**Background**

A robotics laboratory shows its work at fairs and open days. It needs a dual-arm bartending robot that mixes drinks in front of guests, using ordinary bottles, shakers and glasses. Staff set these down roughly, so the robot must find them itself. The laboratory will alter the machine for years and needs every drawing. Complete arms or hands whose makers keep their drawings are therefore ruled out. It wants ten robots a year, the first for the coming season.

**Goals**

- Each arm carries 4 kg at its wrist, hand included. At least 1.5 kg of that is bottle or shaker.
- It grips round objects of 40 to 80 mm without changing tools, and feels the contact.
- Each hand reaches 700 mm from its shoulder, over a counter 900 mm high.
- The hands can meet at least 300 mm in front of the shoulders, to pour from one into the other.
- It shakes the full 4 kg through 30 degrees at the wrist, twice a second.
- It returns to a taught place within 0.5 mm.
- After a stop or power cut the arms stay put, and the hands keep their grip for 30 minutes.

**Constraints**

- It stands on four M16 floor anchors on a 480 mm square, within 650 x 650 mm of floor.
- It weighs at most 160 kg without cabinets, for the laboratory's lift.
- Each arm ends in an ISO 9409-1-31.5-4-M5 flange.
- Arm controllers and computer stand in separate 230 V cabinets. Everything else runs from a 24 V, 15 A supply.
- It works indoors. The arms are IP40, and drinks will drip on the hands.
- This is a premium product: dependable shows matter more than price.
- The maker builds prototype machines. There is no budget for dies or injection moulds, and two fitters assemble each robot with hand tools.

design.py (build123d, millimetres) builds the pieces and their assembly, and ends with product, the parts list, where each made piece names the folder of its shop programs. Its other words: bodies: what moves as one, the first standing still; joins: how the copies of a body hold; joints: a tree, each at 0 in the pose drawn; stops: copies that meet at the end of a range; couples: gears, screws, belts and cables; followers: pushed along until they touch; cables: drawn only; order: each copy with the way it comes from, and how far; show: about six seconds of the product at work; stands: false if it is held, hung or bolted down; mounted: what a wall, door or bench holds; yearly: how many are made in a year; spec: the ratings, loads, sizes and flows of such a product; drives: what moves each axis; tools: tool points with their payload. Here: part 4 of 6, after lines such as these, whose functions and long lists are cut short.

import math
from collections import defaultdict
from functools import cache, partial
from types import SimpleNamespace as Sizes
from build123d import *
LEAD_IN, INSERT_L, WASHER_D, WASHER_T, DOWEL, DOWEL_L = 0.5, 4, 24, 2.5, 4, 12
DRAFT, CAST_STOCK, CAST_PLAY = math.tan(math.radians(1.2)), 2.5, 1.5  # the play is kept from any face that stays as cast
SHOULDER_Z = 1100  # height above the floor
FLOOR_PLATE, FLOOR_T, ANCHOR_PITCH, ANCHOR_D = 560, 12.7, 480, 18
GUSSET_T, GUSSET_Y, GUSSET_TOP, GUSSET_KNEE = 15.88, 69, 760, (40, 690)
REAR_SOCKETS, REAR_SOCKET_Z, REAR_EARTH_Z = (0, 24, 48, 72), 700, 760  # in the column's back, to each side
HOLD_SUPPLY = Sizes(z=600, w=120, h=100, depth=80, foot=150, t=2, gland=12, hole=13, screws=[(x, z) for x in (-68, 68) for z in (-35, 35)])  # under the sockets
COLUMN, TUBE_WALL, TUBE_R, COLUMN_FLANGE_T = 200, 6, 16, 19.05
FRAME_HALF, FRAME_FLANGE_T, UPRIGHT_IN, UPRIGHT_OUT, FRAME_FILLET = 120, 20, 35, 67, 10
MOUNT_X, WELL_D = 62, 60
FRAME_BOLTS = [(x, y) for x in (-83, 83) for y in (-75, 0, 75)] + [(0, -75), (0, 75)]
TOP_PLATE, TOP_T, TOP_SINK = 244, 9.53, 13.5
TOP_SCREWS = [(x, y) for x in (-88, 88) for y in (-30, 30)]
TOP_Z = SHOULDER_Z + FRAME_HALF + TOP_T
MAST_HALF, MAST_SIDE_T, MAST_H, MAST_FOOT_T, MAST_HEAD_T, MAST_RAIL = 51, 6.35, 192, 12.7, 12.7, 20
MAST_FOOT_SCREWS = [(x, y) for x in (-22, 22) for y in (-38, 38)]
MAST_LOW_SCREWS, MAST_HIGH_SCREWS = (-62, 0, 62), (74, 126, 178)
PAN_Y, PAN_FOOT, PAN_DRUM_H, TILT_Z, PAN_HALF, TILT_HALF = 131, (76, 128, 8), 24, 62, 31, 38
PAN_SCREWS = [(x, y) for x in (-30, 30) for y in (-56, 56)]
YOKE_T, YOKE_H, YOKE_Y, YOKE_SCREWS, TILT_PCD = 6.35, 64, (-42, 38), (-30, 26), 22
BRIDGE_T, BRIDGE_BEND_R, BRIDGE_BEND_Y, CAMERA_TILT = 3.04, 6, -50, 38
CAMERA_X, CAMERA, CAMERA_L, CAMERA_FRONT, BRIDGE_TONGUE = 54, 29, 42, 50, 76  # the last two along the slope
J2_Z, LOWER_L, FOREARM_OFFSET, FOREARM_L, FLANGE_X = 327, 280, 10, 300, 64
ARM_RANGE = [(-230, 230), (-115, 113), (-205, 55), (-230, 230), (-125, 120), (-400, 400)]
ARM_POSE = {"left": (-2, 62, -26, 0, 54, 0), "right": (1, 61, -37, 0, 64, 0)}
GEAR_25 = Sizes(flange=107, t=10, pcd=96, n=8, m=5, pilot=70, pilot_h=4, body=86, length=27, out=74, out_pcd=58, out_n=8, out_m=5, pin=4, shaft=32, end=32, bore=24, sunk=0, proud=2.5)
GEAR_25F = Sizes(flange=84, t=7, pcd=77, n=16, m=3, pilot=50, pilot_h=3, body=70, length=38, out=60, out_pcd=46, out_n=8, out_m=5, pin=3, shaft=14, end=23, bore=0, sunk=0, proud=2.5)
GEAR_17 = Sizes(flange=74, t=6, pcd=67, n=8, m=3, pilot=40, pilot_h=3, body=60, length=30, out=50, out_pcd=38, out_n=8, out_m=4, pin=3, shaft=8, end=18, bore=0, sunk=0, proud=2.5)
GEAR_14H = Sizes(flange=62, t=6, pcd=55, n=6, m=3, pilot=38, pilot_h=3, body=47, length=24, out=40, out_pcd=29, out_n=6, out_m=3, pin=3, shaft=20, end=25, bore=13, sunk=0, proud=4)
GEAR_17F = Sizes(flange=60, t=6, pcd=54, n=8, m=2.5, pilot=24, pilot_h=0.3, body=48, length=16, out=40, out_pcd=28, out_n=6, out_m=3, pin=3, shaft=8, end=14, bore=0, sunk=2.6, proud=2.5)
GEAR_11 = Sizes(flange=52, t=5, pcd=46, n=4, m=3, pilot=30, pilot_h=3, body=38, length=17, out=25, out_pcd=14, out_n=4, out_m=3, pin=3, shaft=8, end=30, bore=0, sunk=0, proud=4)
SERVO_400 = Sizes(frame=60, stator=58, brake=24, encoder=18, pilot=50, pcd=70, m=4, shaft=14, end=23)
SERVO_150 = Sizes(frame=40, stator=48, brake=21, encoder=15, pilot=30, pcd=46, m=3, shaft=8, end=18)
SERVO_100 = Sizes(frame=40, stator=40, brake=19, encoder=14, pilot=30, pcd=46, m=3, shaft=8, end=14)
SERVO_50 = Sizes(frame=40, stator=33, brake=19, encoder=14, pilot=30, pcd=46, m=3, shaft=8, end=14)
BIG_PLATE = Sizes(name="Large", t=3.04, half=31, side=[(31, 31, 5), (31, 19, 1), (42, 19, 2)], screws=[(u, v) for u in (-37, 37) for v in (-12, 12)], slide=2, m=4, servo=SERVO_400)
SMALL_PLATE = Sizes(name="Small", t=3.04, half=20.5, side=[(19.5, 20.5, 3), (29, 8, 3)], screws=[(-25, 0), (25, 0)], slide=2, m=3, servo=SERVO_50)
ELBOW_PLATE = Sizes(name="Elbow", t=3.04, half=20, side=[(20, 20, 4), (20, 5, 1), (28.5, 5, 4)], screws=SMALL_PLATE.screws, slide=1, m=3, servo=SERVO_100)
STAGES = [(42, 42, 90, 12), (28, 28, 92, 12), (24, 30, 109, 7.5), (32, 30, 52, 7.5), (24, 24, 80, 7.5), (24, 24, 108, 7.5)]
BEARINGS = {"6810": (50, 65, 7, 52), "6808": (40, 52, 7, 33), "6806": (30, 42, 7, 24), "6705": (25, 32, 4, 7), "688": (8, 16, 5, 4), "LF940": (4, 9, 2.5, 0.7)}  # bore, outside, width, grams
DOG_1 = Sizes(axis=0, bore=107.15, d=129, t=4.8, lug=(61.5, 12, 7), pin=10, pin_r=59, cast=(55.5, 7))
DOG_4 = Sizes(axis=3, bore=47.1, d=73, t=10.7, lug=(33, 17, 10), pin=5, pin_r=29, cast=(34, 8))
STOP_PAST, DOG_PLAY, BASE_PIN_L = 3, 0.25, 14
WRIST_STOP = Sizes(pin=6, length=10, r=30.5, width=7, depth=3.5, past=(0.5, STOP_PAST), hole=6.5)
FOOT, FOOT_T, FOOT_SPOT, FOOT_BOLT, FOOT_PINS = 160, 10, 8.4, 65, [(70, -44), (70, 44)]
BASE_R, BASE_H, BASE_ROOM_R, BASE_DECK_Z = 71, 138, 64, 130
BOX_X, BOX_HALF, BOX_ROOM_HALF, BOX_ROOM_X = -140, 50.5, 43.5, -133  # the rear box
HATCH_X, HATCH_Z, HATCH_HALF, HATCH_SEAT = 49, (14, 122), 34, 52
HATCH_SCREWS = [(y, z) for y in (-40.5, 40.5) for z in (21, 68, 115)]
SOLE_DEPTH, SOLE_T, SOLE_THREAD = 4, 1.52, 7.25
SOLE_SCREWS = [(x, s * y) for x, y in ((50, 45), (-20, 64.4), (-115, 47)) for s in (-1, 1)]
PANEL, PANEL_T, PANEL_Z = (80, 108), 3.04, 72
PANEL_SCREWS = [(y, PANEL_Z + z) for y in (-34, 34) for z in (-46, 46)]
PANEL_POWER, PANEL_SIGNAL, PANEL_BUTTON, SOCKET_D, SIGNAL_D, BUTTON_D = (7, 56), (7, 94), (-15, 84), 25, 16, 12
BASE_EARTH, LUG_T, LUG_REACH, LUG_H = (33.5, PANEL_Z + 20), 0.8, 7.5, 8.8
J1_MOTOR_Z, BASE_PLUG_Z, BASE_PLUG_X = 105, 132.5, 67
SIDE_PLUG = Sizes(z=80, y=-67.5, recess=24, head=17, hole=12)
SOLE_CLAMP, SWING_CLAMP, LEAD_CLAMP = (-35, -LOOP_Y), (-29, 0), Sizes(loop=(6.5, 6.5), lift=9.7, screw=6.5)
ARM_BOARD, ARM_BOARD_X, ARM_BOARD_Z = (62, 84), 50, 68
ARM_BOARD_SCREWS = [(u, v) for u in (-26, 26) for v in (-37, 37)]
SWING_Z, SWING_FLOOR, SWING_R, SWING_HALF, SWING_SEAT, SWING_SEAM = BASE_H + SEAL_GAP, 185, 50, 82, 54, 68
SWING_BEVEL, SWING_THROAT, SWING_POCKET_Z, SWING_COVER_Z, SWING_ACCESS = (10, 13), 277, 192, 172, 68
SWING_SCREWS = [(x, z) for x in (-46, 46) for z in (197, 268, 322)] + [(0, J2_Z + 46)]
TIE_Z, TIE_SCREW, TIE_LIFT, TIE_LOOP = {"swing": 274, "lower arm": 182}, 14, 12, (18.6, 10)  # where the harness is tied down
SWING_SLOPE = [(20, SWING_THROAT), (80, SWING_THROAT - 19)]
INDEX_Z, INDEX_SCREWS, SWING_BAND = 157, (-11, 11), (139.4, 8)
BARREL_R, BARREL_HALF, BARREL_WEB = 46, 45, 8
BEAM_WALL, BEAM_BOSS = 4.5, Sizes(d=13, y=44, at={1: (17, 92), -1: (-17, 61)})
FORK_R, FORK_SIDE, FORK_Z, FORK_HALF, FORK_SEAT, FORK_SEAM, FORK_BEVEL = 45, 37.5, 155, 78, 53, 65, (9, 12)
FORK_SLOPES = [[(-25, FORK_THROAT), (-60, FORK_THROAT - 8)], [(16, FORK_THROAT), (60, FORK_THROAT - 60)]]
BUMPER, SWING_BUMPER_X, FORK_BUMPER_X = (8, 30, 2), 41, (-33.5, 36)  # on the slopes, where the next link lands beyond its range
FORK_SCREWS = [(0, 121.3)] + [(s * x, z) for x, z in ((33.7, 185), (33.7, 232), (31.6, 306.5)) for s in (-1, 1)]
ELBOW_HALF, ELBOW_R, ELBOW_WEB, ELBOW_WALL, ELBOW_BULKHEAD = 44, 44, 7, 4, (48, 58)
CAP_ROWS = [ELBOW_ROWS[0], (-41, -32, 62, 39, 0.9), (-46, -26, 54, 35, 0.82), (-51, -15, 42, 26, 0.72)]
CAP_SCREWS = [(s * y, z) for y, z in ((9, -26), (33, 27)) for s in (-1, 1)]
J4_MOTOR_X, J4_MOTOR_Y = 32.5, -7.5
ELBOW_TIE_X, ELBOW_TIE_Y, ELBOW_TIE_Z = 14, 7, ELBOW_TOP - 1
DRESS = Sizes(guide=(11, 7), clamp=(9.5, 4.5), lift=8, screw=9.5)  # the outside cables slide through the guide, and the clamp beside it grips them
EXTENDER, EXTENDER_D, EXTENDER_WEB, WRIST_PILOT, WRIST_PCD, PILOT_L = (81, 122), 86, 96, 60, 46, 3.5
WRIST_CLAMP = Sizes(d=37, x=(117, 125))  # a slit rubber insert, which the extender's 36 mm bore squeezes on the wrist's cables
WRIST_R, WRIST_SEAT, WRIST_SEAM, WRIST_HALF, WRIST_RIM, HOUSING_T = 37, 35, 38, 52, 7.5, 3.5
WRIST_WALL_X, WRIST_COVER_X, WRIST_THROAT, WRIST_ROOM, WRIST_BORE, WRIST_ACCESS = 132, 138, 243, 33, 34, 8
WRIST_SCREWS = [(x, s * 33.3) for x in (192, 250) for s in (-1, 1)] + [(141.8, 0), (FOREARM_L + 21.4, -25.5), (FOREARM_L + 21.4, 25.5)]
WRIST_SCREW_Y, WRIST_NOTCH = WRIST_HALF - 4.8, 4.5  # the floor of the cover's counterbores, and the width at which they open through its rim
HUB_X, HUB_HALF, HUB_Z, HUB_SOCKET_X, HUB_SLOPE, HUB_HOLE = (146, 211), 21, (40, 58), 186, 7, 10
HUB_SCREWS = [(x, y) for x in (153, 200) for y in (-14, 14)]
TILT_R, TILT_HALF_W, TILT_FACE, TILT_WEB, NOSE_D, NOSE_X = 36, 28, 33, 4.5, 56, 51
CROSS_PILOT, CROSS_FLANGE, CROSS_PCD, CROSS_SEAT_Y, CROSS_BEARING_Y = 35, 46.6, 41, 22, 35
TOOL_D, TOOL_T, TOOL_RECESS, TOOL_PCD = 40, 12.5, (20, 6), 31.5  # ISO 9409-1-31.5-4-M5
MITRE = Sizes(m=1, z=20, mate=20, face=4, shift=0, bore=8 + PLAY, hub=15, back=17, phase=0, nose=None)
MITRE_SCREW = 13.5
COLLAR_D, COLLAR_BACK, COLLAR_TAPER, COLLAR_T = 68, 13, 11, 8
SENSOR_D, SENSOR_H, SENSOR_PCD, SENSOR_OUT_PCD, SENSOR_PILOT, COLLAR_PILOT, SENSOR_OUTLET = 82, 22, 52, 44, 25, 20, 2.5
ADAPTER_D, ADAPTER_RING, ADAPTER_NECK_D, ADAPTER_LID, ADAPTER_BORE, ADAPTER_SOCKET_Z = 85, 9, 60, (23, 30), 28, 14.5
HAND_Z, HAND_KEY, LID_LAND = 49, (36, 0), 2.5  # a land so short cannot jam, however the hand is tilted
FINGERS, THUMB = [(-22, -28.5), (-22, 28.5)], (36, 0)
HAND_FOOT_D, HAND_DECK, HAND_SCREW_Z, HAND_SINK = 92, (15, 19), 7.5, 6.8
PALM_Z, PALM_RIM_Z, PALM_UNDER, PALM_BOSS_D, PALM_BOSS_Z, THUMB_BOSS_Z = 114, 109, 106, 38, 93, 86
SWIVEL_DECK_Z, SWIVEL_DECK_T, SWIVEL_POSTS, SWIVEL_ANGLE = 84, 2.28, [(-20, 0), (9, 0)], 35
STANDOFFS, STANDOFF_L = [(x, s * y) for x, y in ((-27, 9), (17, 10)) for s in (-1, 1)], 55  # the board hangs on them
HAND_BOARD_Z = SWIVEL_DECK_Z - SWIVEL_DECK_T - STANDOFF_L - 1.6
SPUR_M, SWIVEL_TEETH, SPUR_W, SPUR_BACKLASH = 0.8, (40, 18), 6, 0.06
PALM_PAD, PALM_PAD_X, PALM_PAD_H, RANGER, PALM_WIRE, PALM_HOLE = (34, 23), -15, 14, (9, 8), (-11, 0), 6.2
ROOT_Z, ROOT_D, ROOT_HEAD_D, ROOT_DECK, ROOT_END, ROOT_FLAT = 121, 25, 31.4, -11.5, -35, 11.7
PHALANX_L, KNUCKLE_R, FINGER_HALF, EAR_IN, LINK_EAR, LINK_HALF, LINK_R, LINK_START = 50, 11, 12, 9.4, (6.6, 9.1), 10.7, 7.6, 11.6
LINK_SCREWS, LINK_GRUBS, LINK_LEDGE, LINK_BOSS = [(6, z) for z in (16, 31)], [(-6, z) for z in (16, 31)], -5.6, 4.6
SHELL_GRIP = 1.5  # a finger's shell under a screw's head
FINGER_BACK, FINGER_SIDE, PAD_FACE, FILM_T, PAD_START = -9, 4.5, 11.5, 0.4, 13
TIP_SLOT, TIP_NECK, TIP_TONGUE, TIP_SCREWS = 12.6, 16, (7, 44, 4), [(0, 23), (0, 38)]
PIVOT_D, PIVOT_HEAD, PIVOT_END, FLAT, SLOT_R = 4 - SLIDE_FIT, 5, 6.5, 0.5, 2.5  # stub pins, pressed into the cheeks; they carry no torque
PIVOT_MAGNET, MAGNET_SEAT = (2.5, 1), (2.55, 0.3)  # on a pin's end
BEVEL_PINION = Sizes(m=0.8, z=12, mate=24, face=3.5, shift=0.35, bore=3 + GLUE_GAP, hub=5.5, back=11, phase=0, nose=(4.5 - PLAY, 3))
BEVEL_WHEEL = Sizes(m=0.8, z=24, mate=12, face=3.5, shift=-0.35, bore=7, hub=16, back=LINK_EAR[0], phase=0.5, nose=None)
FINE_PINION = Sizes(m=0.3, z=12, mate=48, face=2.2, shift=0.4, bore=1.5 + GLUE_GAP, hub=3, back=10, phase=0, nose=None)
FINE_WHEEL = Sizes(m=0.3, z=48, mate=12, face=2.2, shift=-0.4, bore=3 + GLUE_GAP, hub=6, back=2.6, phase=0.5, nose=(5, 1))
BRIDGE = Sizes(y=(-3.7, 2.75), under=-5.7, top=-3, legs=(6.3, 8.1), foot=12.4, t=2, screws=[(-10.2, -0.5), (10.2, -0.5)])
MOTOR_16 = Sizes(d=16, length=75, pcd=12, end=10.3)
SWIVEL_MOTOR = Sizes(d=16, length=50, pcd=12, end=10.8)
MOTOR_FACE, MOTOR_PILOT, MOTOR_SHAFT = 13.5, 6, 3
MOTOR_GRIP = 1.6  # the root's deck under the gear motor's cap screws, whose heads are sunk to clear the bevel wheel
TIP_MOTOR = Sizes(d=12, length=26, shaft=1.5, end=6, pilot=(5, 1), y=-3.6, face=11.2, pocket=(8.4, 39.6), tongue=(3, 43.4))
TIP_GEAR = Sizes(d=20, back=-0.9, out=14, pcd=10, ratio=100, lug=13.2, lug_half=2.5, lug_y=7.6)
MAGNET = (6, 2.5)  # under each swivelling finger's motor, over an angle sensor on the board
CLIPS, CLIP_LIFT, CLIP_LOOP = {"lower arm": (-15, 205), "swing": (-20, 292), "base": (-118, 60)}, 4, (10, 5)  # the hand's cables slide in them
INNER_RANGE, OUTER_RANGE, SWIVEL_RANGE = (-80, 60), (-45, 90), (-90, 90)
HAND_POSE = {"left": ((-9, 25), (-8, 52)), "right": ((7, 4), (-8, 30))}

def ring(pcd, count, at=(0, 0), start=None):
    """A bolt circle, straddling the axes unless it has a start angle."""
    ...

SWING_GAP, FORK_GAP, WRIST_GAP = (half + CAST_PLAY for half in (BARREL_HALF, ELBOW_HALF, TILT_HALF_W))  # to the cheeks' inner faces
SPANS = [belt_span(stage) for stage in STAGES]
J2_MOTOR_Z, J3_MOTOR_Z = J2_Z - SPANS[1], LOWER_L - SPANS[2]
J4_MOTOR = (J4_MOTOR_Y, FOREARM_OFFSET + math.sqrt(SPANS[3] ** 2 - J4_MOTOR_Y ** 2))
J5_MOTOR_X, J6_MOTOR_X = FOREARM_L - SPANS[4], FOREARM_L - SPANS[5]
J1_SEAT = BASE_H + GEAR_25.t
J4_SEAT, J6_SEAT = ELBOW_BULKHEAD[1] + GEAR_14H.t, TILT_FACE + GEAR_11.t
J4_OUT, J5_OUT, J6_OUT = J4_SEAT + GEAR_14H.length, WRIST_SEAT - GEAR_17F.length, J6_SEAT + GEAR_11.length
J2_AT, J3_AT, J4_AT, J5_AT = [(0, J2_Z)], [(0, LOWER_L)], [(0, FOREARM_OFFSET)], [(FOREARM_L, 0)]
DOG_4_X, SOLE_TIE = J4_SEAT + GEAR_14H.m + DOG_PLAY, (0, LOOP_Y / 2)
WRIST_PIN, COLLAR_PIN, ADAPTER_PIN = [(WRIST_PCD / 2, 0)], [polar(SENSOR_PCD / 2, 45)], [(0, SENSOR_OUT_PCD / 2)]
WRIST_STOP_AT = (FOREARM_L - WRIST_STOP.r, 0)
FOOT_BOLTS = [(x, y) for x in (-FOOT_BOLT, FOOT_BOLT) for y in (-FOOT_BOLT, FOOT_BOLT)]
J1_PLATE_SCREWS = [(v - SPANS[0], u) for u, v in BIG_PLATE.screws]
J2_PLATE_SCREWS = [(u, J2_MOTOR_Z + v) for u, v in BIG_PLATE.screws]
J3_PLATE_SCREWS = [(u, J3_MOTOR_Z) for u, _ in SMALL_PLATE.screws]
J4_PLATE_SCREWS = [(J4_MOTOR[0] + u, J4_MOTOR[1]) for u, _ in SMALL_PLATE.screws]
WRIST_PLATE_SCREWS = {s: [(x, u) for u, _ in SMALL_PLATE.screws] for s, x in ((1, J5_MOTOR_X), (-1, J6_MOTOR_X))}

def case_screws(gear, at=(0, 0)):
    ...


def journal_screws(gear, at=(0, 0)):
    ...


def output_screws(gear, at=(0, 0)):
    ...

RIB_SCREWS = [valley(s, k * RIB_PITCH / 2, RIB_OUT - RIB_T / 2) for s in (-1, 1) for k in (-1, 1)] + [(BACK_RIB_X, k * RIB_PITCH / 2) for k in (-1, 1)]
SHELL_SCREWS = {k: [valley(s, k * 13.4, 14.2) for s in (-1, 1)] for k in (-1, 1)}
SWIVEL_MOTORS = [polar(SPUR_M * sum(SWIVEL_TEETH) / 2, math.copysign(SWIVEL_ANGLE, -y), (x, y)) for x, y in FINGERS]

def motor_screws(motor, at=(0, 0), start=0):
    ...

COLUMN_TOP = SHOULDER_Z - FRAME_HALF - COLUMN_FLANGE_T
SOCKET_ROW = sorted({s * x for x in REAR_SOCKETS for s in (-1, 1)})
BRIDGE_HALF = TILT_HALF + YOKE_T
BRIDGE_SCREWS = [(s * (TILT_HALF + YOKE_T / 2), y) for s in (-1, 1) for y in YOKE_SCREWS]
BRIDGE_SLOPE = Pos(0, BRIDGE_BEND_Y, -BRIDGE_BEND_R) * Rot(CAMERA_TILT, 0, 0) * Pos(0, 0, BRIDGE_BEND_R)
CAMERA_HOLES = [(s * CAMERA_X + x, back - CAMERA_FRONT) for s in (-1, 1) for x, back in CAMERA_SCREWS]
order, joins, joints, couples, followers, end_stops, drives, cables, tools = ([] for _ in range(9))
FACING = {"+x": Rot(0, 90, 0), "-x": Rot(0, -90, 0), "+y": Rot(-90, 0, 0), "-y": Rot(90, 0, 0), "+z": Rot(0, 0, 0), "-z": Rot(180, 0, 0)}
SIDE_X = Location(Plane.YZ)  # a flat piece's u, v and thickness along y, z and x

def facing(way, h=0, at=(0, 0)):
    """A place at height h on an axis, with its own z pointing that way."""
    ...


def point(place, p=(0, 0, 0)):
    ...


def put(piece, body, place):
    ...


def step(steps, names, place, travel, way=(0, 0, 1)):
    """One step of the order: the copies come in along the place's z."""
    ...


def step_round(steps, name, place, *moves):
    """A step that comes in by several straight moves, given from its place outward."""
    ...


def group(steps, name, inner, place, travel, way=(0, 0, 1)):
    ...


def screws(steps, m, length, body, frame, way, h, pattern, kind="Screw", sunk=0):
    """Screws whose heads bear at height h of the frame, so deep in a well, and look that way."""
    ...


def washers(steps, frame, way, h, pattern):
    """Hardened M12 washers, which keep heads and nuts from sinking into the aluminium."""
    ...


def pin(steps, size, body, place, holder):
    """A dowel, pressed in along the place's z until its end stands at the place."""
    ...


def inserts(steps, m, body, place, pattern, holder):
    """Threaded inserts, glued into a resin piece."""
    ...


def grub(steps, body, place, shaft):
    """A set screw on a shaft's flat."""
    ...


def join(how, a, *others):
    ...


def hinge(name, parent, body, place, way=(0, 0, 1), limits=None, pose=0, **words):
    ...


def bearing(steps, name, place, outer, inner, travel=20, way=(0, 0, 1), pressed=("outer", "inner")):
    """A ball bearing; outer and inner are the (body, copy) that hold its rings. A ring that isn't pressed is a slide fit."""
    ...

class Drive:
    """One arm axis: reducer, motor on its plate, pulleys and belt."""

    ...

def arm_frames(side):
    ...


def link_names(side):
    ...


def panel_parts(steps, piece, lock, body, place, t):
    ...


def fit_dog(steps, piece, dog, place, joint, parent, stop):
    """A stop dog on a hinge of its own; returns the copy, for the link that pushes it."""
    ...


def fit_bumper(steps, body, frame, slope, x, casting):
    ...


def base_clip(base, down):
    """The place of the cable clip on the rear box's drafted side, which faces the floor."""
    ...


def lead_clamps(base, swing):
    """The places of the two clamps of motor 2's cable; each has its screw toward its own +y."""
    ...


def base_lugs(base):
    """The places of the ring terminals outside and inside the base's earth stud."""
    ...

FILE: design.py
def build_arm(side):
    """The base is fitted out on the bench and bolted to its upright; the arm is then built outward from it.

    Motors and belts 2 to 6 come out under their covers. For motor 1 and its belt the arm is lifted off whole, and its dowels set it back."""
    base, swing, lower, elbow, fore, tilt, flange = frames = arm_frames(side)
    stand, on_swing, on_lower, on_elbow, on_fore, on_tilt, on_hand = names = link_names(side)
    axes = [(base * Pos(0, 0, J1_SEAT), (0, 0, 1)), (lower, (0, 1, 0)), (elbow, (0, 1, 0)), (fore * Pos(J4_SEAT, 0, 0), (1, 0, 0)), (tilt, (0, 1, 0)), (flange, (0, 0, 1))]
    for k, (place, way) in enumerate(axes):
        hinge(f"{side} axis {k + 1}", names[k], names[k + 1], place, way, ARM_RANGE[k], ARM_POSE[side][k])
    housing = put("Base", stand, base)
    steps = [{"put": [housing]}]
    outer, inner = base_lugs(base)
    step(steps, put("Ring terminal", stand, outer), outer, 12)
    screws(steps, 4, 14, stand, outer, "+z", LUG_T, [(0, 0)])
    step(steps, put("Ring terminal", stand, inner), inner, 12)
    step(steps, put("Nut M4", stand, inner * Pos(0, 0, LUG_T)), inner, 12)

    # Axis 1
    j1 = Drive(side, 0, GEAR_25, "Reducer 1", base * facing("-z", J1_SEAT), swing * facing("-z", J1_SEAT), stand, on_swing)
    aside = [{"put": j1.unit}]
    j1.fit_pulley(aside)
    group(steps, j1.input, aside, base, 40)
    screws(steps, 5, 18, stand, base, "+z", J1_SEAT, case_screws(GEAR_25))
    j1.fit_motor(steps, "Servo 400 W", SERVO_400, BIG_PLATE, base * Pos(-SPANS[0], 0, J1_MOTOR_Z) * Rot(0, 0, 90), stand, -1, 135)
    screws(steps, 4, 10, stand, base, "-z", J1_MOTOR_Z, J1_PLATE_SCREWS)
    stop = pin(steps, "10x14", stand, base * Pos(-DOG_1.pin_r, 0, BASE_H + DOG_1.t - BASE_PIN_L), housing)
    sole, tie = base * Pos(0, 0, SOLE_DEPTH - SOLE_T), base * Pos(*SOLE_TIE, SOLE_DEPTH)
    aside = [{"put": [put("Base sole", stand, sole)]}]
    low_clamp, high_clamp = lead_clamps(base, swing)
    for piece, place, at in (("Harness tie", tie, (TIE_SCREW, 0)), ("Lead clamp", low_clamp, (0, LEAD_CLAMP.screw))):
        step(aside, put(piece, stand, place), place, 15)
        screws(aside, 3, 8, stand, place, "-z", -SOLE_T, [at], "Button screw")
        step(aside, put("Nut M3", stand, place * Pos(*at, 2)), place, 25)
    group(steps, f"{side} sole", aside, base, 30, (0, 0, -1))
    screws(steps, 3, 8, stand, base, "-z", SOLE_DEPTH - SOLE_T, SOLE_SCREWS, "Button screw")
    screws(steps, 4, 6, stand, base, "+x", BASE_PLUG_X, [(0, BASE_PLUG_Z)], "Button screw")
    join("press", step(steps, put("Base plug", stand, base * facing("-y", SIDE_PLUG.y, (0, SIDE_PLUG.z))), base, 20, (0, -1, 0)), housing)
    join("press", shoulder_frame, *step(order, [put("Dowel 6x20", stand, base * Pos(*at, -12)) for at in FOOT_PINS], base, 25))
    group(order, f"{side} base", steps, base, 30)
    steps = order
    washers(steps, base, "+z", FOOT_SPOT, FOOT_BOLTS)
    screws(steps, 12, 55, stand, base, "+z", FOOT_SPOT + WASHER_T, FOOT_BOLTS, sunk=BASE_H)
    washers(steps, base, "-z", UPRIGHT_IN - MOUNT_X, FOOT_BOLTS)
    step(steps, [put("Nut M12", stand, base * facing("-z", UPRIGHT_IN - MOUNT_X - WASHER_T, at)) for at in FOOT_BOLTS], base, 16, (0, 0, -1))
    dog = fit_dog(steps, "Base stop dog", DOG_1, base * Pos(0, 0, BASE_H + DOG_PLAY), j1.joint, stand, stop)
    join("glue", step(steps, put("Base seal", stand, base * Pos(0, 0, BASE_H)), base, 50), housing)
    casting = step(steps, put("Swing", on_swing, swing), swing, 45)
    followers.append({"joint": j1.joint + " dog", "between": [dog, casting], "pushed": True})
    screws(steps, 5, 18, on_swing, swing, "+z", SWING_FLOOR, output_screws(GEAR_25), sunk=J2_Z + SWING_R - SWING_FLOOR)
    step(steps, put("Lead clamp", on_swing, high_clamp), swing, 200)
    screws(steps, 3, 8, on_swing, high_clamp, "+z", 2, [(0, LEAD_CLAMP.screw)], "Button screw", sunk=J2_Z + SWING_R - SWING_FLOOR)
    join("press", step(steps, put("Swing plug", on_swing, swing * Pos(0, 0, SWING_THROAT - 4)), swing, 110), casting)
    for s in (-1, 1):
        fit_bumper(steps, on_swing, swing, [(s * x, z) for x, z in SWING_SLOPE], s * SWING_BUMPER_X, casting)

    # Axes 2 and 3: the link goes between the cheeks, the reducer comes through one and the journal through the other
    def fork_joint(k, gear, name, frame, at, child_frame, parent, child, child_piece, seat_y, gap, web, journal_, size):
        link = step(steps, put(child_piece, child, child_frame), frame, 130)
        drive = Drive(side, k, gear, name, frame * facing("+y", seat_y, at), child_frame * facing("+y", seat_y), parent, child)
        step(steps, drive.unit, drive.place, 70)
        screws(steps, 3, 2 * gear.t, parent, drive.place, "+z", gear.t, case_screws(gear))
        screws(steps, gear.out_m, {4: 16, 5: 18}[gear.out_m], child, child_frame, "-y", seat_y - gear.length - web, output_screws(gear))
        stub_place = frame * facing("-y", -seat_y, at)
        stub = put(journal_, parent, stub_place)
        bearing(steps, size, child_frame * facing("-y", CAST_PLAY + BEARINGS[size][2] - gap), (child, link), (parent, stub), 45)
        step(steps, stub, stub_place, 35)
        screws(steps, 3, 10, parent, stub_place, "+z", 4, journal_screws(gear))
        tie = frame * facing("-y", -seat_y, (0, TIE_Z[parent.removeprefix(side + " ")]))
        step(steps, put("Harness tie", parent, tie), tie, 25)
        screws(steps, 3, 6, parent, tie, "+z", 2, [(TIE_SCREW, 0)], sunk=15)
        drive.fit_pulley(steps)
        return drive, link

    j2, casting = fork_joint(1, GEAR_25F, "Reducer 2", swing, *J2_AT, lower, on_swing, on_lower, "Lower arm", SWING_SEAT, SWING_GAP, BARREL_WEB, "Shoulder journal", "6810")
    j2.fit_motor(steps, "Servo 400 W", SERVO_400, BIG_PLATE, swing * facing("+y", SWING_SEAT, (0, J2_MOTOR_Z)), on_swing, 1, 125)
    screws(steps, 4, 10, on_swing, swing, "+y", SWING_SEAT + BIG_PLATE.t, J2_PLATE_SCREWS, sunk=25)
    for slope, x in zip(FORK_SLOPES, FORK_BUMPER_X):
        fit_bumper(steps, on_lower, lower, slope, x, casting)
    j3, elbow_housing = fork_joint(2, GEAR_17, "Reducer 3", lower, *J3_AT, elbow, on_lower, on_elbow, "Elbow housing", FORK_SEAT, FORK_GAP, ELBOW_WEB, "Elbow journal", "6808")
    j3.fit_motor(steps, "Servo 150 W", SERVO_150, SMALL_PLATE, lower * facing("+y", FORK_SEAT, (0, J3_MOTOR_Z)), on_lower, 1, 105)
    screws(steps, 3, 8, on_lower, lower, "+y", FORK_SEAT + SMALL_PLATE.t, J3_PLATE_SCREWS)
    for way, s in (("+y", 1), ("-y", -1)):
        screws(steps, 4, 6, on_lower, lower, way, s * BEAM_BOSS.y, [BEAM_BOSS.at[s]], "Button screw")

    # Axis 4
    j4 = Drive(side, 3, GEAR_14H, "Reducer 4", elbow * Pos(J4_SEAT, 0, FOREARM_OFFSET) * SIDE_X * FACING["-z"], fore * Pos(J4_SEAT, 0, 0) * SIDE_X * FACING["-z"], on_elbow, on_fore)
    aside = [{"put": j4.unit}]
    j4.fit_pulley(aside)
    group(steps, j4.input, aside, elbow, 50, (1, 0, 0))
    screws(steps, 3, 12, on_elbow, elbow, "+x", J4_SEAT, case_screws(GEAR_14H, *J4_AT))
    j4.fit_motor(steps, "Servo 100 W", SERVO_100, ELBOW_PLATE, elbow * Pos(J4_MOTOR_X, *J4_MOTOR) * SIDE_X, on_elbow, -1, 100)
    screws(steps, 3, 8, on_elbow, elbow, "-x", J4_MOTOR_X, J4_PLATE_SCREWS)
    dog = fit_dog(steps, "Elbow stop dog", DOG_4, elbow * Pos(DOG_4_X, 0, FOREARM_OFFSET) * SIDE_X * Rot(0, 0, -90), j4.joint, on_elbow, elbow_housing)
    along = fore * SIDE_X
    aside = [{"put": [extender := put("Extender", on_fore, along)]}]
    driver = pin(aside, "5x16", on_fore, along * facing("-z", J4_OUT - PILOT_L + 10, (0, DOG_4.pin_r)), extender)
    pin(aside, "4x12", on_fore, along * Pos(*WRIST_PIN[0], EXTENDER[1] + PILOT_L - 8), extender)
    group(steps, f"{side} extender", aside, along, 20)
    followers.append({"joint": j4.joint + " dog", "between": [dog, driver], "pushed": True})
    screws(steps, 3, 14, on_fore, fore, "+x", EXTENDER_WEB, output_screws(GEAR_14H))
    for way, s in (("+y", 1), ("-y", -1)):
        screws(steps, 4, 6, on_fore, fore, way, s * (EXTENDER_D / 2 - 5), [(EXTENDER[0] + 16, 0)])
    join("press", step(steps, put("Wrist lead clamp", on_fore, along * Pos(0, 0, WRIST_CLAMP.x[0])), along, 15), extender)
    fork = step(steps, put("Wrist fork", on_fore, fore), fore, 15, (1, 0, 0))
    screws(steps, 4, 16, on_fore, fore, "+x", WRIST_WALL_X, ring(WRIST_PCD, 4), sunk=FOREARM_L + WRIST_R - WRIST_WALL_X)
    join("press", fork, *step(steps, [put("Wrist plug", on_fore, fore * facing("+x", WRIST_THROAT, at)) for at in ring(WRIST_PCD, 4)], fore, 105, (1, 0, 0)))

    # Axes 5 and 6: motor 6 drives a cross shaft on axis 5, and a mitre pair turns reducer 6; it runs in the reducers' grease, shut in the tilt housing
    step(steps, put("Tilt housing", on_tilt, tilt), fore, 85, (1, 0, 0))
    for way, s in (("+y", 1), ("-y", -1)):  # pressed flush; the flanges of reducer and bearing housing then keep them in
        pin(steps, "6x10", on_fore, fore * facing(way, s * (WRIST_SEAT - WRIST_STOP.length), WRIST_STOP_AT), fork)
    j5 = Drive(side, 4, GEAR_17F, "Reducer 5", fore * facing("+y", WRIST_SEAT, *J5_AT), tilt * facing("+y", WRIST_SEAT), on_fore, on_tilt)
    step(steps, j5.unit, j5.place, 30)
    screws(steps, 2.5, 8, on_fore, j5.place, "+z", GEAR_17F.t - GEAR_17F.sunk, case_screws(GEAR_17F))
    screws(steps, 3, 10, on_tilt, tilt, "-y", J5_OUT - TILT_WEB, output_screws(GEAR_17F))
    cross, across = f"{side} cross shaft", tilt * FACING["-y"]
    spin = across * Rot(0, 0, 180 / MITRE.z)
    stub, shaft = put("Wrist journal", on_tilt, across), put("Cross shaft", cross, spin)
    aside = [{"put": [stub]}]
    bearing(aside, "688", across * Pos(0, 0, CROSS_SEAT_Y - 3), (on_tilt, stub), (cross, shaft), 15, (0, 0, -1), pressed=["inner"])
    step(aside, shaft, across, 45, (0, 0, -1))
    bearing(aside, "688", across * Pos(0, 0, CROSS_BEARING_Y), (on_tilt, stub), (cross, shaft), 25, pressed=["inner"])
    mitre = step(aside, put("Mitre gear", cross, spin * FACING["-z"]), across, 20, (0, 0, -1))
    grub(aside, cross, spin * Pos(0, 0, MITRE_SCREW), 8)
    group(steps, cross, aside, across, 45)
    hinge(cross, on_tilt, cross, across * Pos(0, 0, 30))
    screws(steps, 2.5, 8, on_tilt, across, "+z", CROSS_SEAT_Y + 3, ring(CROSS_PCD, 4))
    cheek = fore * facing("-y", 0, *J5_AT)
    aside = [{"put": [shell := put("Bearing housing", on_fore, cheek)]}]
    bearing(aside, "6806", cheek * Pos(0, 0, WRIST_GAP), (on_fore, shell), (on_tilt, stub), 15, (0, 0, -1))
    group(steps, f"{side} wrist bearing", aside, cheek, 30)
    screws(steps, 2.5, 8, on_fore, cheek, "+z", WRIST_SEAT + HOUSING_T, journal_screws(GEAR_17F))
    j6 = Drive(side, 5, GEAR_11, "Reducer 6", tilt * facing("+x", J6_SEAT) * FACING["-z"], flange * facing("-z", J6_SEAT - FLANGE_X), on_tilt, on_hand)
    aside = [{"put": j6.unit}]
    mate = step(aside, put("Mitre gear", j6.input, j6.place * Pos(0, 0, J6_SEAT)), j6.place, 20)
    grub(aside, j6.input, j6.place * Pos(0, 0, J6_SEAT - MITRE_SCREW), GEAR_11.shaft)
    group(steps, j6.input, aside, tilt, 40, (1, 0, 0))
    couples.append({"follows": cross, "drive": j6.input, "ratio": 1, "between": [mitre, mate]})
    step(steps, put("Nose cap", on_tilt, tilt * FACING["+x"]), flange, 30)
    screws(steps, 3, 20, on_tilt, tilt, "+x", J6_SEAT + 9.5, case_screws(GEAR_11), sunk=20)
    step(steps, put("Tool flange", on_hand, flange), flange, 15)
    screws(steps, 3, 8, on_hand, flange, "+z", -TOOL_RECESS[1], output_screws(GEAR_11))
    j5.fit_pulley(steps)
    j6.driven = cross
    j6.fit_pulley(steps, spin * Pos(0, 0, WRIST_SEAT + SERVO_50.end - STAGES[5][3]), shaft)
    for drive, name, servo, way, s, x in ((j5, "Servo 100 W", SERVO_100, "+y", 1, J5_MOTOR_X), (j6, "Servo 50 W", SERVO_50, "-y", -1, J6_MOTOR_X)):
        drive.fit_motor(steps, name, servo, SMALL_PLATE, fore * facing(way, s * WRIST_SEAT, (x, 0)) * Rot(0, 0, 90), on_fore, 1, 85)
        screws(steps, 3, 8, on_fore, fore, way, s * (WRIST_SEAT + SMALL_PLATE.t), WRIST_PLATE_SCREWS[s])
    drives[-1]["with"] = j5.joint

    # Covers; the hand's cables are clamped to the elbow, and guided along the two covers and the side of the base that face the floor
    covers, down = {}, -1 if side == "left" else 1
    for way, s in (("+y", 1), ("-y", -1)):
        flip, roll = Rot(0, 0, 90 - 90 * s), Rot(90 - 90 * s, 0, 0)
        for piece, body, frame, turn, h, length, pattern in (("Swing cover", on_swing, swing, flip, SWING_SEAM + 3, 10, SWING_SCREWS), ("Lower arm cover", on_lower, lower, flip, FORK_SEAM + 3, 10, FORK_SCREWS),
                                                             ("Wrist cover", on_fore, fore, roll, WRIST_SCREW_Y, 14, WRIST_SCREWS)):
            covers[piece, s] = step(steps, put(piece, body, frame * turn), frame, 25, (0, s, 0))
            screws(steps, 3, length, body, frame, way, s * h, pattern, sunk=12)
        index = swing * facing(way, s * (SWING_SEAM - 0.5), (0, INDEX_Z)) * Rot(0, 0, 90 + 90 * s)
        step(steps, put("Index plate", on_swing, index), index, 15)
        screws(steps, 3, 8, on_swing, index, "+z", PANEL_T, [(x, 0) for x in INDEX_SCREWS], "Button screw")
    under = "+y" if down > 0 else "-y"
    for piece, s in (("Cable guide", -down), ("Cable clamp", down)):
        place = elbow * Pos(ELBOW_TIE_X, s * ELBOW_TIE_Y, ELBOW_TIE_Z) * Rot(0, 0, 90 * s)
        step(steps, put(piece, on_elbow, place), place, 12)
        screws(steps, 3, 6, on_elbow, place, "+z", 2, [(DRESS.screw, 0)], sunk=15)
    for body, place, holder in ((on_lower, lower * facing(under, down * FORK_HALF, CLIPS["lower arm"]), covers["Lower arm cover", down]),
                                (on_swing, swing * facing(under, down * SWING_HALF, CLIPS["swing"]), covers["Swing cover", down]), (stand, base_clip(base, down), housing)):
        join("glue", step(steps, put("Cable clip", body, place), place, 12), holder)
    step(steps, put("Elbow cap", on_elbow, elbow), elbow, 20, (-1, 0, 0))
    screws(steps, 3, 10, on_elbow, elbow, "-x", CAP_ROWS[0][0] - 3, CAP_SCREWS)
    join("press", step(steps, put("Hub grommet", on_fore, fore * Pos(HUB_SOCKET_X, 0, HUB_Z[0])), fore, 12), fork)
    aside = [{"put": [put("Process hub", on_fore, fore)]}]
    panel_parts(aside, "Signal socket", "Lock nut M12", on_fore, fore * Pos(HUB_SOCKET_X, 0, HUB_Z[1]), 3)
    group(steps, f"{side} hub", aside, fore, 20)
    screws(steps, 3, 16, on_fore, fore, "+z", HUB_Z[0] + 11, HUB_SCREWS)
    board = base * Pos(ARM_BOARD_X + 1.6, 0, ARM_BOARD_Z) * SIDE_X * Rot(0, 180, 0)
    aside = [{"put": [hatch := put("Base hatch", stand, base)]}]
    inserts(aside, 3, stand, board, ARM_BOARD_SCREWS, hatch)
    step(aside, put("Measurement board", stand, board), board, 15)
    screws(aside, 3, 6, stand, board, "+z", 1.6, ARM_BOARD_SCREWS)
    group(steps, f"{side} hatch", aside, base, 30, (1, 0, 0))
    screws(steps, 3, 10, stand, base, "+x", HATCH_SEAT, HATCH_SCREWS)
    outside = BOX_X - PANEL_T
    aside = [{"put": [put("Connector panel", stand, base * Pos(outside, 0, 0) * SIDE_X)]}]
    for piece, d, at in (("Base socket", SOCKET_D, PANEL_POWER), ("Base signal socket", SIGNAL_D, PANEL_SIGNAL), ("Brake button", BUTTON_D, PANEL_BUTTON)):
        panel_parts(aside, piece, f"Lock nut M{d}", stand, base * facing("-x", outside, at), PANEL_T)
    group(steps, f"{side} panel", aside, base, 25, (-1, 0, 0))
    screws(steps, 4, 10, stand, base, "-x", outside, PANEL_SCREWS, sunk=20)
    return frames


def gearmotor(steps, name, place, body, joint, angle, travel, rating):
    """A gearmotor, face at the place; its shaft turns on a hinge of its own, and stands at that angle."""
    spin = joint + " motor"
    case, shaft = put(name + " case", body, place), put(name + " shaft", spin, place * Rot(0, 0, angle))
    step(steps, [case, shaft], place, travel, (0, 0, -1))
    hinge(spin, body, spin, place)
    drives.append({"joint": joint, "by": [case, shaft], "rated": rating[0], "peak": rating[1], "speed": 600, "brake": False})
    return spin, (case, shaft)


def tactile_pad(steps, name, body, face, carrier):
    """The skin is moulded over the sensor film, and the film is glued down."""
    array = step(steps, put(name + " sensor", body, face), face, 10)
    join("glue", array, carrier)
    join("overmould", step(steps, put(name + " pad", body, face), face, 10), array)


def build_finger(name, root, on_root, inner, outer, parallel):
    """Root, link and tip, with the two bends' drives. A bend has its whole range once the swivels have turned the fingers parallel."""
    link = root * Rot(0, inner, 0)
    knuckle = link * Pos(0, 0, PHALANX_L)
    tip = knuckle * Rot(0, outer, 0)
    on_link, on_tip = name + " link", name + " tip"
    first = hinge(name + " inner bend", on_root, on_link, root, (0, 1, 0), INNER_RANGE, inner, after=parallel)
    second = hinge(name + " outer bend", on_link, on_tip, knuckle, (0, 1, 0), OUTER_RANGE, outer, after=parallel)

    sleeve, frame, fork = put("Finger root", on_root, root), put("Finger link", on_link, link), put("Fingertip fork", on_tip, tip)
    sides = (("+y", 1), ("-y", -1))
    pins = {(k, s): put("Pivot pin", body, place * FACING[way]) for k, (body, place) in enumerate(((on_root, root), (on_tip, tip))) for way, s in sides}

    def fit_pins(steps, k, body, place, cheeks):
        """A forked shim between cheek and ear backs the cheek while its pin is pressed. The pin on the sensor's side brings its magnet."""
        bench, end = [{"put": [pins[k, -1]]}], place * facing("-y", PIVOT_MAGNET[1] - MAGNET_SEAT[1] - PIVOT_END)
        join("glue", step(bench, put("Pivot magnet", body, end), end, 5, (0, 0, -1)), pins[k, -1])
        step(steps, pins[k, 1], place, 12, (0, 1, 0))
        group(steps, f"{name} pin {k + 1}", bench, place, 12, (0, -1, 0))
        join("press", cheeks, pins[k, 1], pins[k, -1])

    # The link takes the inner bend's wheel, three bearings and the inner angle sensor; the inner knuckle is left open
    aside = [{"put": [frame]}]
    wheel = step_round(aside, put("Bevel wheel", on_link, link * FACING["-y"]), link, (0, -2.8, 0), (0, 0, -24))
    join("press", wheel, frame)
    bearing(aside, "LF940", link * facing("+y", LINK_EAR[0]), (on_link, wheel), (on_root, pins[0, 1]), 10, pressed=["outer"])
    for k, (place, body) in enumerate(((link, on_root), (knuckle, on_tip))):
        bearing(aside, "LF940", place * facing("-y", -LINK_EAR[0]), (on_link, frame), (body, pins[k, -1]), 10, pressed=["outer"])
    join("glue", step(aside, put("Angle sensor", on_link, link * FACING["-y"]), link, 20, (0, 0, -1)), frame)

    # Outer bend: the gear case slides over the pinion and is packed with grease; the reducer brings the wheel, and closes the case on a film of sealant.
    # A rubber buffer presses the motor's face on the case, and two set screws keep the motor from turning
    across, apex, fast, spin = knuckle * FACING["+y"], knuckle * Pos(0, TIP_MOTOR.y, 0), second + " input", second + " motor"
    face = apex * Pos(0, 0, -TIP_MOTOR.face)
    motor = [put("Finger motor case", on_link, face), put("Finger motor shaft", spin, face)]
    bench = [{"put": motor}]
    fine_pinion = step(bench, put("Fine bevel pinion", spin, apex), apex, 8)
    join("glue", fine_pinion, motor[1])
    aside.append({"group": spin, "steps": bench})
    step_round(aside, "@" + spin, link, (0, 0, -2), (0, -16, 0))
    barrel = step(aside, put("Gear case", on_link, link), link, 25)
    unit = [put("Finger reducer case", on_link, across), put("Finger reducer output", on_tip, tip * FACING["+y"]), put("Finger reducer input", fast, across)]
    bench = [{"put": unit}]
    fine_wheel = step(bench, put("Fine bevel wheel", fast, apex * FACING["-y"]), across, 8, (0, 0, -1))
    join("glue", fine_wheel, unit[2])
    group(aside, fast, bench, across, 16)
    join("glue", barrel, unit[0])
    screws(aside, 1.6, 4, on_link, across, "+z", LINK_EAR[1], [(0, TIP_GEAR.lug)])
    join("glue", step(aside, put("Angle sensor", on_link, knuckle * FACING["-y"]), link, 20), frame)
    join("glue", step(aside, put("Motor buffer", on_link, link * Pos(0, -sum(LINK_EAR) / 2, TIP_MOTOR.pocket[0])), link, 8, (0, -1, 0)), frame)
    reach = math.sqrt((TIP_MOTOR.d / 2) ** 2 - (TIP_MOTOR.y - LINK_GRUBS[0][0] - 0.76) ** 2)
    step(aside, [put("Set screw M2x2", on_link, link * facing("-x", -reach - 2, at)) for at in LINK_GRUBS], link, 8, (-1, 0, 0))
    hinge(fast, on_link, fast, across * Pos(0, 0, 2))
    hinge(spin, on_link, spin, face)
    couples.append({"follows": fast, "drive": second, "ratio": -TIP_GEAR.ratio, "between": [unit[2], unit[1]], "unit": True})
    couples.append({"follows": spin, "drive": fast, "ratio": FINE_WHEEL.z / FINE_PINION.z, "between": [fine_pinion, fine_wheel]})
    drives.append({"joint": second, "by": motor, "rated": 0.7, "peak": 1, "speed": 600, "brake": False})
    step(aside, fork, tip, 25)
    fit_pins(aside, 1, on_tip, tip, fork)
    screws(aside, 1.6, 4, on_tip, tip, "+y", FINGER_HALF - 1.5, ring(TIP_GEAR.pcd, 3, start=90))
    step(aside, put("Fingertip shell", on_tip, tip), tip, 12, (-1, 0, 0))
    screws(aside, 1.6, 4, on_tip, tip, "-x", FINGER_SIDE - TIP_TONGUE[2] - SHELL_GRIP, TIP_SCREWS, sunk=3)
    step(aside, put("Link shell", on_link, link), link, 20, (-1, 0, 0))
    screws(aside, 1.6, 4, on_link, link, "-x", LINK_LEDGE - SHELL_GRIP, LINK_SCREWS)
    for piece, body, place, x, carrier in (("Link", on_link, link, LINK_R, frame), ("Fingertip", on_tip, tip, FINGER_SIDE, fork)):
        tactile_pad(aside, piece, body, place * Pos(x, 0, 0) * SIDE_X, carrier)

    # Inner bend: the gear motor lies in the root, and its pinion runs between the motor's bearing and the bridge
    steps, face = [{"put": [sleeve]}], root * Pos(0, 0, -MOTOR_FACE) * Rot(0, 0, 90)
    spin, (case, shaft) = gearmotor(steps, "Gearmotor 16", face, on_root, first, 2 * inner - 90, 40, (1.4, 2))
    screws(steps, 1.6, 4, on_root, face, "+z", MOTOR_GRIP, motor_screws(MOTOR_16))
    pinion = step(steps, put("Bevel pinion", spin, root * Rot(0, 0, 2 * inner)), root, 25)
    join("glue", pinion, shaft)
    couples.append({"follows": spin, "drive": first, "ratio": BEVEL_WHEEL.z / BEVEL_PINION.z, "between": [pinion, wheel]})
    step(steps, put("Pinion bridge", on_root, root), root, 25)
    screws(steps, 2, 5, on_root, root, "+z", ROOT_DECK + BRIDGE.t, BRIDGE.screws, sunk=15)
    if on_root.endswith("root"):
        join("glue", step(steps, put("Swivel magnet", on_root, face * Pos(0, 0, -MOTOR_16.length - MAGNET[1])), root, 8, (0, 0, -1)), case)
        join("glue", step(steps, put("Lead band", on_root, root), root, 40, (0, 0, -1)), case)
    group(steps, on_link, aside, root, 28)
    fit_pins(steps, 0, on_root, root, sleeve)

    # No drink runs through the root on to the board: its slots are potted round the leads, and the motor's face and the thumb's shoulder are bedded in the same silicone
    for piece in ("Motor lead potting", "Pad lead potting"):
        steps.append({"put": [fill := put(piece, on_root, root)], "in_place": "poured"})
        join("glue", fill, sleeve)
    return steps, sleeve, (root, link, tip)

def build_hand(side, flange):
    """The sensor stack goes on the flange, each face with a pilot and a dowel.

    The hand is built aside and wired while it is open; it is closed from below, plugged in, and slides on to the adapter's lid, where a dowel lets it seat one way only."""
    body, hand = f"{side} hand", flange * Pos(0, 0, HAND_Z)
    collar = step(order, put("Sensor collar", body, flange), flange, 35)
    pin(order, "5x12", body, flange * Pos(TOOL_PCD / 2, 0, -5), collar)
    pin(order, "4x12", body, flange * Pos(*COLLAR_PIN[0], 0), collar)
    screws(order, 5, 10, body, flange, "+z", 2.8, ring(TOOL_PCD, 4), sunk=COLLAR_T)
    sensor, adapter = flange * Pos(0, 0, COLLAR_T), flange * Pos(0, 0, COLLAR_T + SENSOR_H)
    step(order, put("Force sensor", body, sensor), flange, 15)
    screws(order, 4, 20, body, sensor, "+z", 13, ring(SENSOR_PCD, 4, start=0), sunk=SENSOR_H)
    aside = [{"put": [spool := put("Hand adapter", body, adapter)]}]
    pin(aside, "4x12", body, adapter * facing("-z", 8, *ADAPTER_PIN), spool)
    pin(aside, "4x12", body, adapter * Pos(*HAND_KEY, ADAPTER_LID[1] - 5.5), spool)
    join("press", step(aside, put("Grommet", body, adapter * facing("+x", ADAPTER_NECK_D / 2, (0, ADAPTER_SOCKET_Z))), adapter, 30, (1, 0, 0)), spool)
    group(order, f"{side} adapter", aside, flange, 15)
    screws(order, 4, 12, body, adapter, "+z", 6, ring(SENSOR_OUT_PCD, 4), sunk=ADAPTER_LID[1])

    palm = put("Palm", body, hand)
    top, fingers = [{"put": [palm]}], []
    parallel = {f"{side} finger {k} swivel": math.copysign(90, y) for k, (_, y) in enumerate(FINGERS, 1)}
    tactile_pad(top, "Palm", body, hand * Pos(PALM_PAD_X, 0, PALM_Z), palm)
    join("glue", step(top, put("Laser ranger", body, hand * Pos(*RANGER, PALM_Z)), hand, 15), palm)
    join("press", step(top, put("Lead grommet", body, hand * facing("-z", PALM_UNDER, PALM_WIRE)), hand, 30, (0, 0, -1)), palm)
    wheels = []
    for k, at in enumerate(FINGERS):
        name, angle = f"{side} finger {k + 1}", math.copysign(90, -at[1])
        root = hand * Pos(*at, ROOT_Z) * Rot(0, 0, angle)
        swivel = hinge(name + " swivel", body, name + " root", root * Pos(0, 0, -22), (0, 0, 1), SWIVEL_RANGE, angle)
        steps, sleeve, frames = build_finger(name, root, name + " root", *HAND_POSE[side][0], parallel)
        bearing(top, "6705", hand * Pos(*at, ROOT_Z - 20), (body, palm), (name + " root", sleeve), 25)
        # A tube through the empty lower seat backs the upper bearing's inner ring while the root is pressed in; a sleeve on both its rings then presses the lower bearing home
        group(top, name, steps, hand, 90)
        bearing(top, "6705", hand * Pos(*at, PALM_BOSS_Z), (body, palm), (name + " root", sleeve), 75, (0, 0, -1))
        under = root * Pos(0, 0, PALM_BOSS_Z - ROOT_Z - SPUR_W - 0.5)
        wheel = step(top, put("Swivel wheel", name + " root", under), hand, 70, (0, 0, -1))
        step(top, put("Set screw M3x4", name + " root", under * facing("-x", -ROOT_FLAT - 4, (0, SPUR_W / 2))), under, 10, (-1, 0, 0))
        wheels.append((swivel, wheel, angle, math.copysign(SWIVEL_ANGLE, -at[1])))
        fingers.append((name + " root", name, frames))
    steps, sleeve, frames = build_finger(f"{side} thumb", hand * Pos(*THUMB, ROOT_Z) * Rot(0, 0, 180), body, *HAND_POSE[side][1], parallel)
    fingers.append((body, f"{side} thumb", frames))
    group(top, f"{side} thumb", steps, hand, 90)
    step(top, put("Set screw M3x4", body, hand * facing("+x", THUMB[0] + ROOT_FLAT + 4, (0, THUMB_BOSS_Z + 3.5))), hand, 10, (1, 0, 0))
    deck = hand * Pos(0, 0, SWIVEL_DECK_Z - SWIVEL_DECK_T)
    aside = [{"put": [carrier := put("Swivel deck", body, deck)]}]
    join("press", carrier, *step(aside, [put("Lead grommet", body, deck * facing("-z", 0, at)) for at in (PALM_WIRE, RANGER)], hand, 12, (0, 0, -1)))
    for at, (swivel, wheel, angle, line) in zip(SWIVEL_MOTORS, wheels):
        large, small = SWIVEL_TEETH
        phase, face = line + 180 + 180 / small + (line - angle) * large / small - 90, deck * Pos(*at, 0) * Rot(0, 0, 90)
        spin, (_, shaft) = gearmotor(aside, "Swivel gearmotor", face, body, swivel, phase, 20, (0.6, 1.2))
        screws(aside, 1.6, 4, body, face, "+z", SWIVEL_DECK_T, motor_screws(SWIVEL_MOTOR))
        pinion = step(aside, put("Swivel pinion", spin, face * Pos(0, 0, SWIVEL_MOTOR.end - SPUR_W) * Rot(0, 0, phase)), hand, 15)
        join("glue", pinion, shaft)
        couples.append({"follows": spin, "drive": swivel, "ratio": -large / small, "between": [pinion, wheel]})
    step(aside, [put("Standoff M3x55", body, deck * Pos(*at, -STANDOFF_L)) for at in STANDOFFS], hand, 10, (0, 0, -1))
    screws(aside, 3, 6, body, deck, "+z", SWIVEL_DECK_T, STANDOFFS)
    group(top, f"{side} swivel drives", aside, hand, 70, (0, 0, -1))
    screws(top, 3, 8, body, deck, "-z", 0, SWIVEL_POSTS)
    step(top, put("Hand board", body, hand * Pos(0, 0, HAND_BOARD_Z)), hand, 15, (0, 0, -1))
    screws(top, 3, 6, body, hand, "-z", HAND_BOARD_Z, STANDOFFS)
    ribs = [(Vector(a), Vector(b)) for a, b in zip(RIB_SCREWS[::2], RIB_SCREWS[1::2])]
    step(top, [put("Hand rib", body, hand * Location(Plane((a + b) / 2 + Vector(0, 0, HAND_DECK[1]), ((b - a).Y, (a - b).X, 0), (0, 0, 1)))) for a, b in ribs], hand, 95, (0, 0, -1))
    screws(top, 3, 10, body, hand, "+z", PALM_Z - 3.5, RIB_SCREWS)
    for piece, end in (("Thumb shell", 1), ("Back shell", -1)):
        aside = [{"put": [shell := put(piece, body, hand)]}]
        inserts(aside, 2, body, hand * Pos(0, 0, PALM_UNDER), SHELL_SCREWS[end], shell)
        group(top, f"{side} {piece.lower()}", aside, hand, 95, (0, 0, -1))
        screws(top, 2, 10, body, hand, "+z", PALM_Z - 2.2, SHELL_SCREWS[end])
    step(top, put("Hand foot", body, hand), hand, 15, (0, 0, -1))
    screws(top, 3, 10, body, hand, "-z", HAND_DECK[0], RIB_SCREWS)
    group(order, body, top, hand, 25)
    for angle in (60, 180, 300):
        screws(order, 3, 10, body, hand * Rot(0, 0, angle), "+x", HAND_FOOT_D / 2, [(0, HAND_SCREW_Z)], "Countersunk screw")
    # The arm is rated 4 kg. Hand and sensor take half of it and the grip the other half, so its centre of mass lies at the palm, 227 mm from the wrist's centre
    tools.append({"on": palm, "at": point(hand, (0, 0, PALM_Z)), "payload_kg": 4})
    return hand, fingers


def rear_socket(x):
    return facing("+y", COLUMN / 2, (x, REAR_SOCKET_Z))


STAND_LUGS = {side: facing("+y", COLUMN / 2 + k * LUG_T, (0, REAR_EARTH_Z)) * Rot(0, 0, 180 * k) for k, side in enumerate(("right", "left"))}


def build_stand():
    """The pedestal is welded (MAG) and painted as one; the shoulder frame is bolted on."""
    floor = Pos()
    parts = [put("Floor plate", "stand", floor)]
    order.append({"put": parts[:]})
    for piece, z in (("Column", FLOOR_T), ("Column flange", COLUMN_TOP)):
        parts.append(step(order, put(piece, "stand", Pos(0, 0, z)), floor, 30))
        join("weld", *parts[-2:])
    for s in (-1, 1):
        place = Location(Plane((s * COLUMN / 2, GUSSET_Y + s * GUSSET_T / 2, FLOOR_T), (s, 0, 0), (0, -s, 0)))
        join("weld", step(order, put("Gusset", "stand", place), floor, 30, (s, 0, 0)), *parts[:2])
    kinds = dict(zip(REAR_SOCKETS, ("Signal socket", "Camera socket", "Signal socket", "Hand socket")))  # pan-tilt unit, cameras, force sensors, hands
    step(order, [put(kinds[abs(x)], "stand", rear_socket(x)) for x in SOCKET_ROW], floor, 15, (0, 1, 0))
    for lug in STAND_LUGS.values():
        step(order, put("Ring terminal", "stand", lug), lug, 12)
    screws(order, 4, 8, "stand", lug, "+z", LUG_T, [(0, 0)])
    back = facing("+y", COLUMN / 2, (0, HOLD_SUPPLY.z))
    step(order, put("Hold supply", "stand", back), back, 25)
    screws(order, 4, 8, "stand", back, "+z", HOLD_SUPPLY.t, HOLD_SUPPLY.screws, sunk=HOLD_SUPPLY.depth)
    frame = step(order, put("Shoulder frame", "stand", Pos(0, 0, SHOULDER_Z)), floor, 30)
    flange = SHOULDER_Z - FRAME_HALF + FRAME_FLANGE_T
    washers(order, floor, "+z", flange, FRAME_BOLTS)
    screws(order, 12, 40, "stand", floor, "+z", flange + WASHER_T, FRAME_BOLTS)
    return frame


def build_mast():
    top = Pos(0, 0, TOP_Z)
    step(order, put("Top plate", "stand", top * Pos(0, 0, -TOP_T)), top, 30)
    screws(order, 6, 20, "stand", top, "+z", 0, TOP_SCREWS, "Countersunk screw")
    step(order, put("Mast foot", "stand", top), top, 30)
    screws(order, 5, 20, "stand", top, "+z", MAST_FOOT_T, MAST_FOOT_SCREWS)
    sides = (("+x", 1), ("-x", -1))
    for way, s in sides:
        step(order, put("Mast side", "stand", top * Pos(s * MAST_HALF - MAST_SIDE_T * (s < 0), 0, 0) * SIDE_X), top, 20, (s, 0, 0))
        screws(order, 5, 16, "stand", top, way, s * (MAST_HALF + MAST_SIDE_T), [(y, MAST_FOOT_T / 2) for y in MAST_LOW_SCREWS], "Button screw")
    step(order, put("Mast head", "stand", top * Pos(0, 0, MAST_H - MAST_HEAD_T)), top, 30)
    for way, s in sides:
        screws(order, 5, 16, "stand", top, way, s * (MAST_HALF + MAST_SIDE_T), [(y, MAST_H - MAST_HEAD_T / 2) for y in MAST_HIGH_SCREWS], "Button screw")
    pan = top * Pos(0, PAN_Y, MAST_H)
    tilt = pan * Pos(0, 0, TILT_Z)
    unit = step(order, [put("Pan-tilt base", "stand", pan), put("Pan-tilt body", "neck", pan), put("Pan-tilt shaft", "head", tilt)], top, 30)
    screws(order, 4, 16, "stand", pan, "+z", PAN_FOOT[2], PAN_SCREWS)
    hinge("camera pan", "stand", "neck", pan * Pos(0, 0, PAN_DRUM_H), (0, 0, 1), (-90, 90))
    hinge("camera tilt", "neck", "head", tilt, (1, 0, 0), (-45, 20))  # the unit's worms lock themselves, so it has no brakes
    drives.extend({"joint": name, "by": unit[k:k + 2], "rated": 2, "peak": 4, "speed": 120, "brake": False} for k, name in enumerate(("camera pan", "camera tilt")))
    for way, s in sides:
        step(order, put("Camera yoke", "head", tilt * Pos(s * TILT_HALF - YOKE_T * (s < 0), 0, 0) * SIDE_X), top, 20, (s, 0, 0))
        screws(order, 3, 12, "head", tilt, way, s * BRIDGE_HALF, ring(TILT_PCD, 4))
    bridge = tilt * Pos(0, 0, YOKE_H)
    aside, eyes = [{"put": [put("Camera bridge", "head", bridge)]}], []
    for s in (-1, 1):
        eyes.append(eye := bridge * BRIDGE_SLOPE * facing("-y", -CAMERA_FRONT, (s * CAMERA_X, BRIDGE_T + CAMERA / 2)))
        step(aside, put("Camera", "head", eye), eye, 20, (0, 1, 0))
        step(aside, [put("Lens", "head", eye), put("Lens glass", "head", eye)], eye, 15)
    screws(aside, 3, 6, "head", bridge * BRIDGE_SLOPE, "-z", 0, CAMERA_HOLES)
    group(order, "cameras", aside, top, 40)
    screws(order, 3, 10, "head", bridge, "+z", BRIDGE_T, BRIDGE_SCREWS)
    return pan, eyes


# ================================================================ cables inside the links
LARGE_LEAD, MOTOR_LEAD, USER_LEAD = 6.5, 4.5, 3.5  # 4 x 0.75 + 2 x 0.25 mm2, 4 x 0.34 + 2 x 0.14 mm2 and 4 x 0.25 mm2, in ETFE
SIGNAL_LEAD, FINGER_LEAD, SENSE_LEAD, FILM_LEAD, DRESS_LEAD = 2.5, 1.8, 1.1, 0.6, 4.5
EARTH_LEAD, EARTH = 2.5, "green yellow rubber"
WRIST_LEADS = [(MOTOR_LEAD, (-4, 8)), (SIGNAL_LEAD, (0, -11)), (MOTOR_LEAD, (-10, -2)), (SIGNAL_LEAD, (11, 0)), (USER_LEAD, (5, 10))]  # and their places in the extender's clamp


def stops(body, frame, *points):
    """Corners of a cable's way on one body: x, y, z and, if needed, the bend's radius and the degrees that the harness twists on its way there."""
    return [(body, (frame * Pos(*p[:3])).position, *(*p[3:], 0, 0)[:2]) for p in points]


def run(way, beside=Vector(), radius=0):
    """Points and directions at both ends of each bend, for a cable that keeps its place beside the way."""
    heading = (way[1][1] - way[0][1]).normalized()
    out = [(way[0][0], way[0][1] + beside, heading)]
    for (body, corner, r, twist), (_, after, *_) in zip(way[1:], way[2:]):
        leaving = (after - corner).normalized()
        angle = heading.get_angle(leaving)
        reach = (r or radius) * math.tan(math.radians(angle) / 2)
        beside = beside.rotate(Axis((0, 0, 0), heading), twist)
        out.append((body, corner - heading * reach + beside, heading))
        if angle > 0.5:
            beside = beside.rotate(Axis((0, 0, 0), heading.cross(leaving)), angle)
            out.append((body, corner + leaving * reach + beside, leaving))
        heading = leaving
    return out + [(way[-1][0], way[-1][1] + beside, heading)]


def branch(points, lead, way, d):
    """Leaves the harness after a straight lead, and goes its own way."""
    body, start, heading = points[-1]
    return points + run([(body, start, 0, 0), (body, start + heading * lead, 0, 0), *way], radius=3.1 * d)[1:]


def backward(points):
    return [(body, p, -heading) for body, p, heading in points[::-1]]


def cable(d, finish, points):
    points = [p for k, p in enumerate(points) if k == 0 or (p[1] - points[k - 1][1]).length > 0.3]
    cables.append({"d": d, "finish": finish, "through": [[body, [round(v, 2) for v in p], [round(v, 4) for v in heading]] for body, p, heading in points]})


def lead(d, finish, *ways):
    cable(d, finish, run([stop for way in ways for stop in way], radius=3.1 * d))
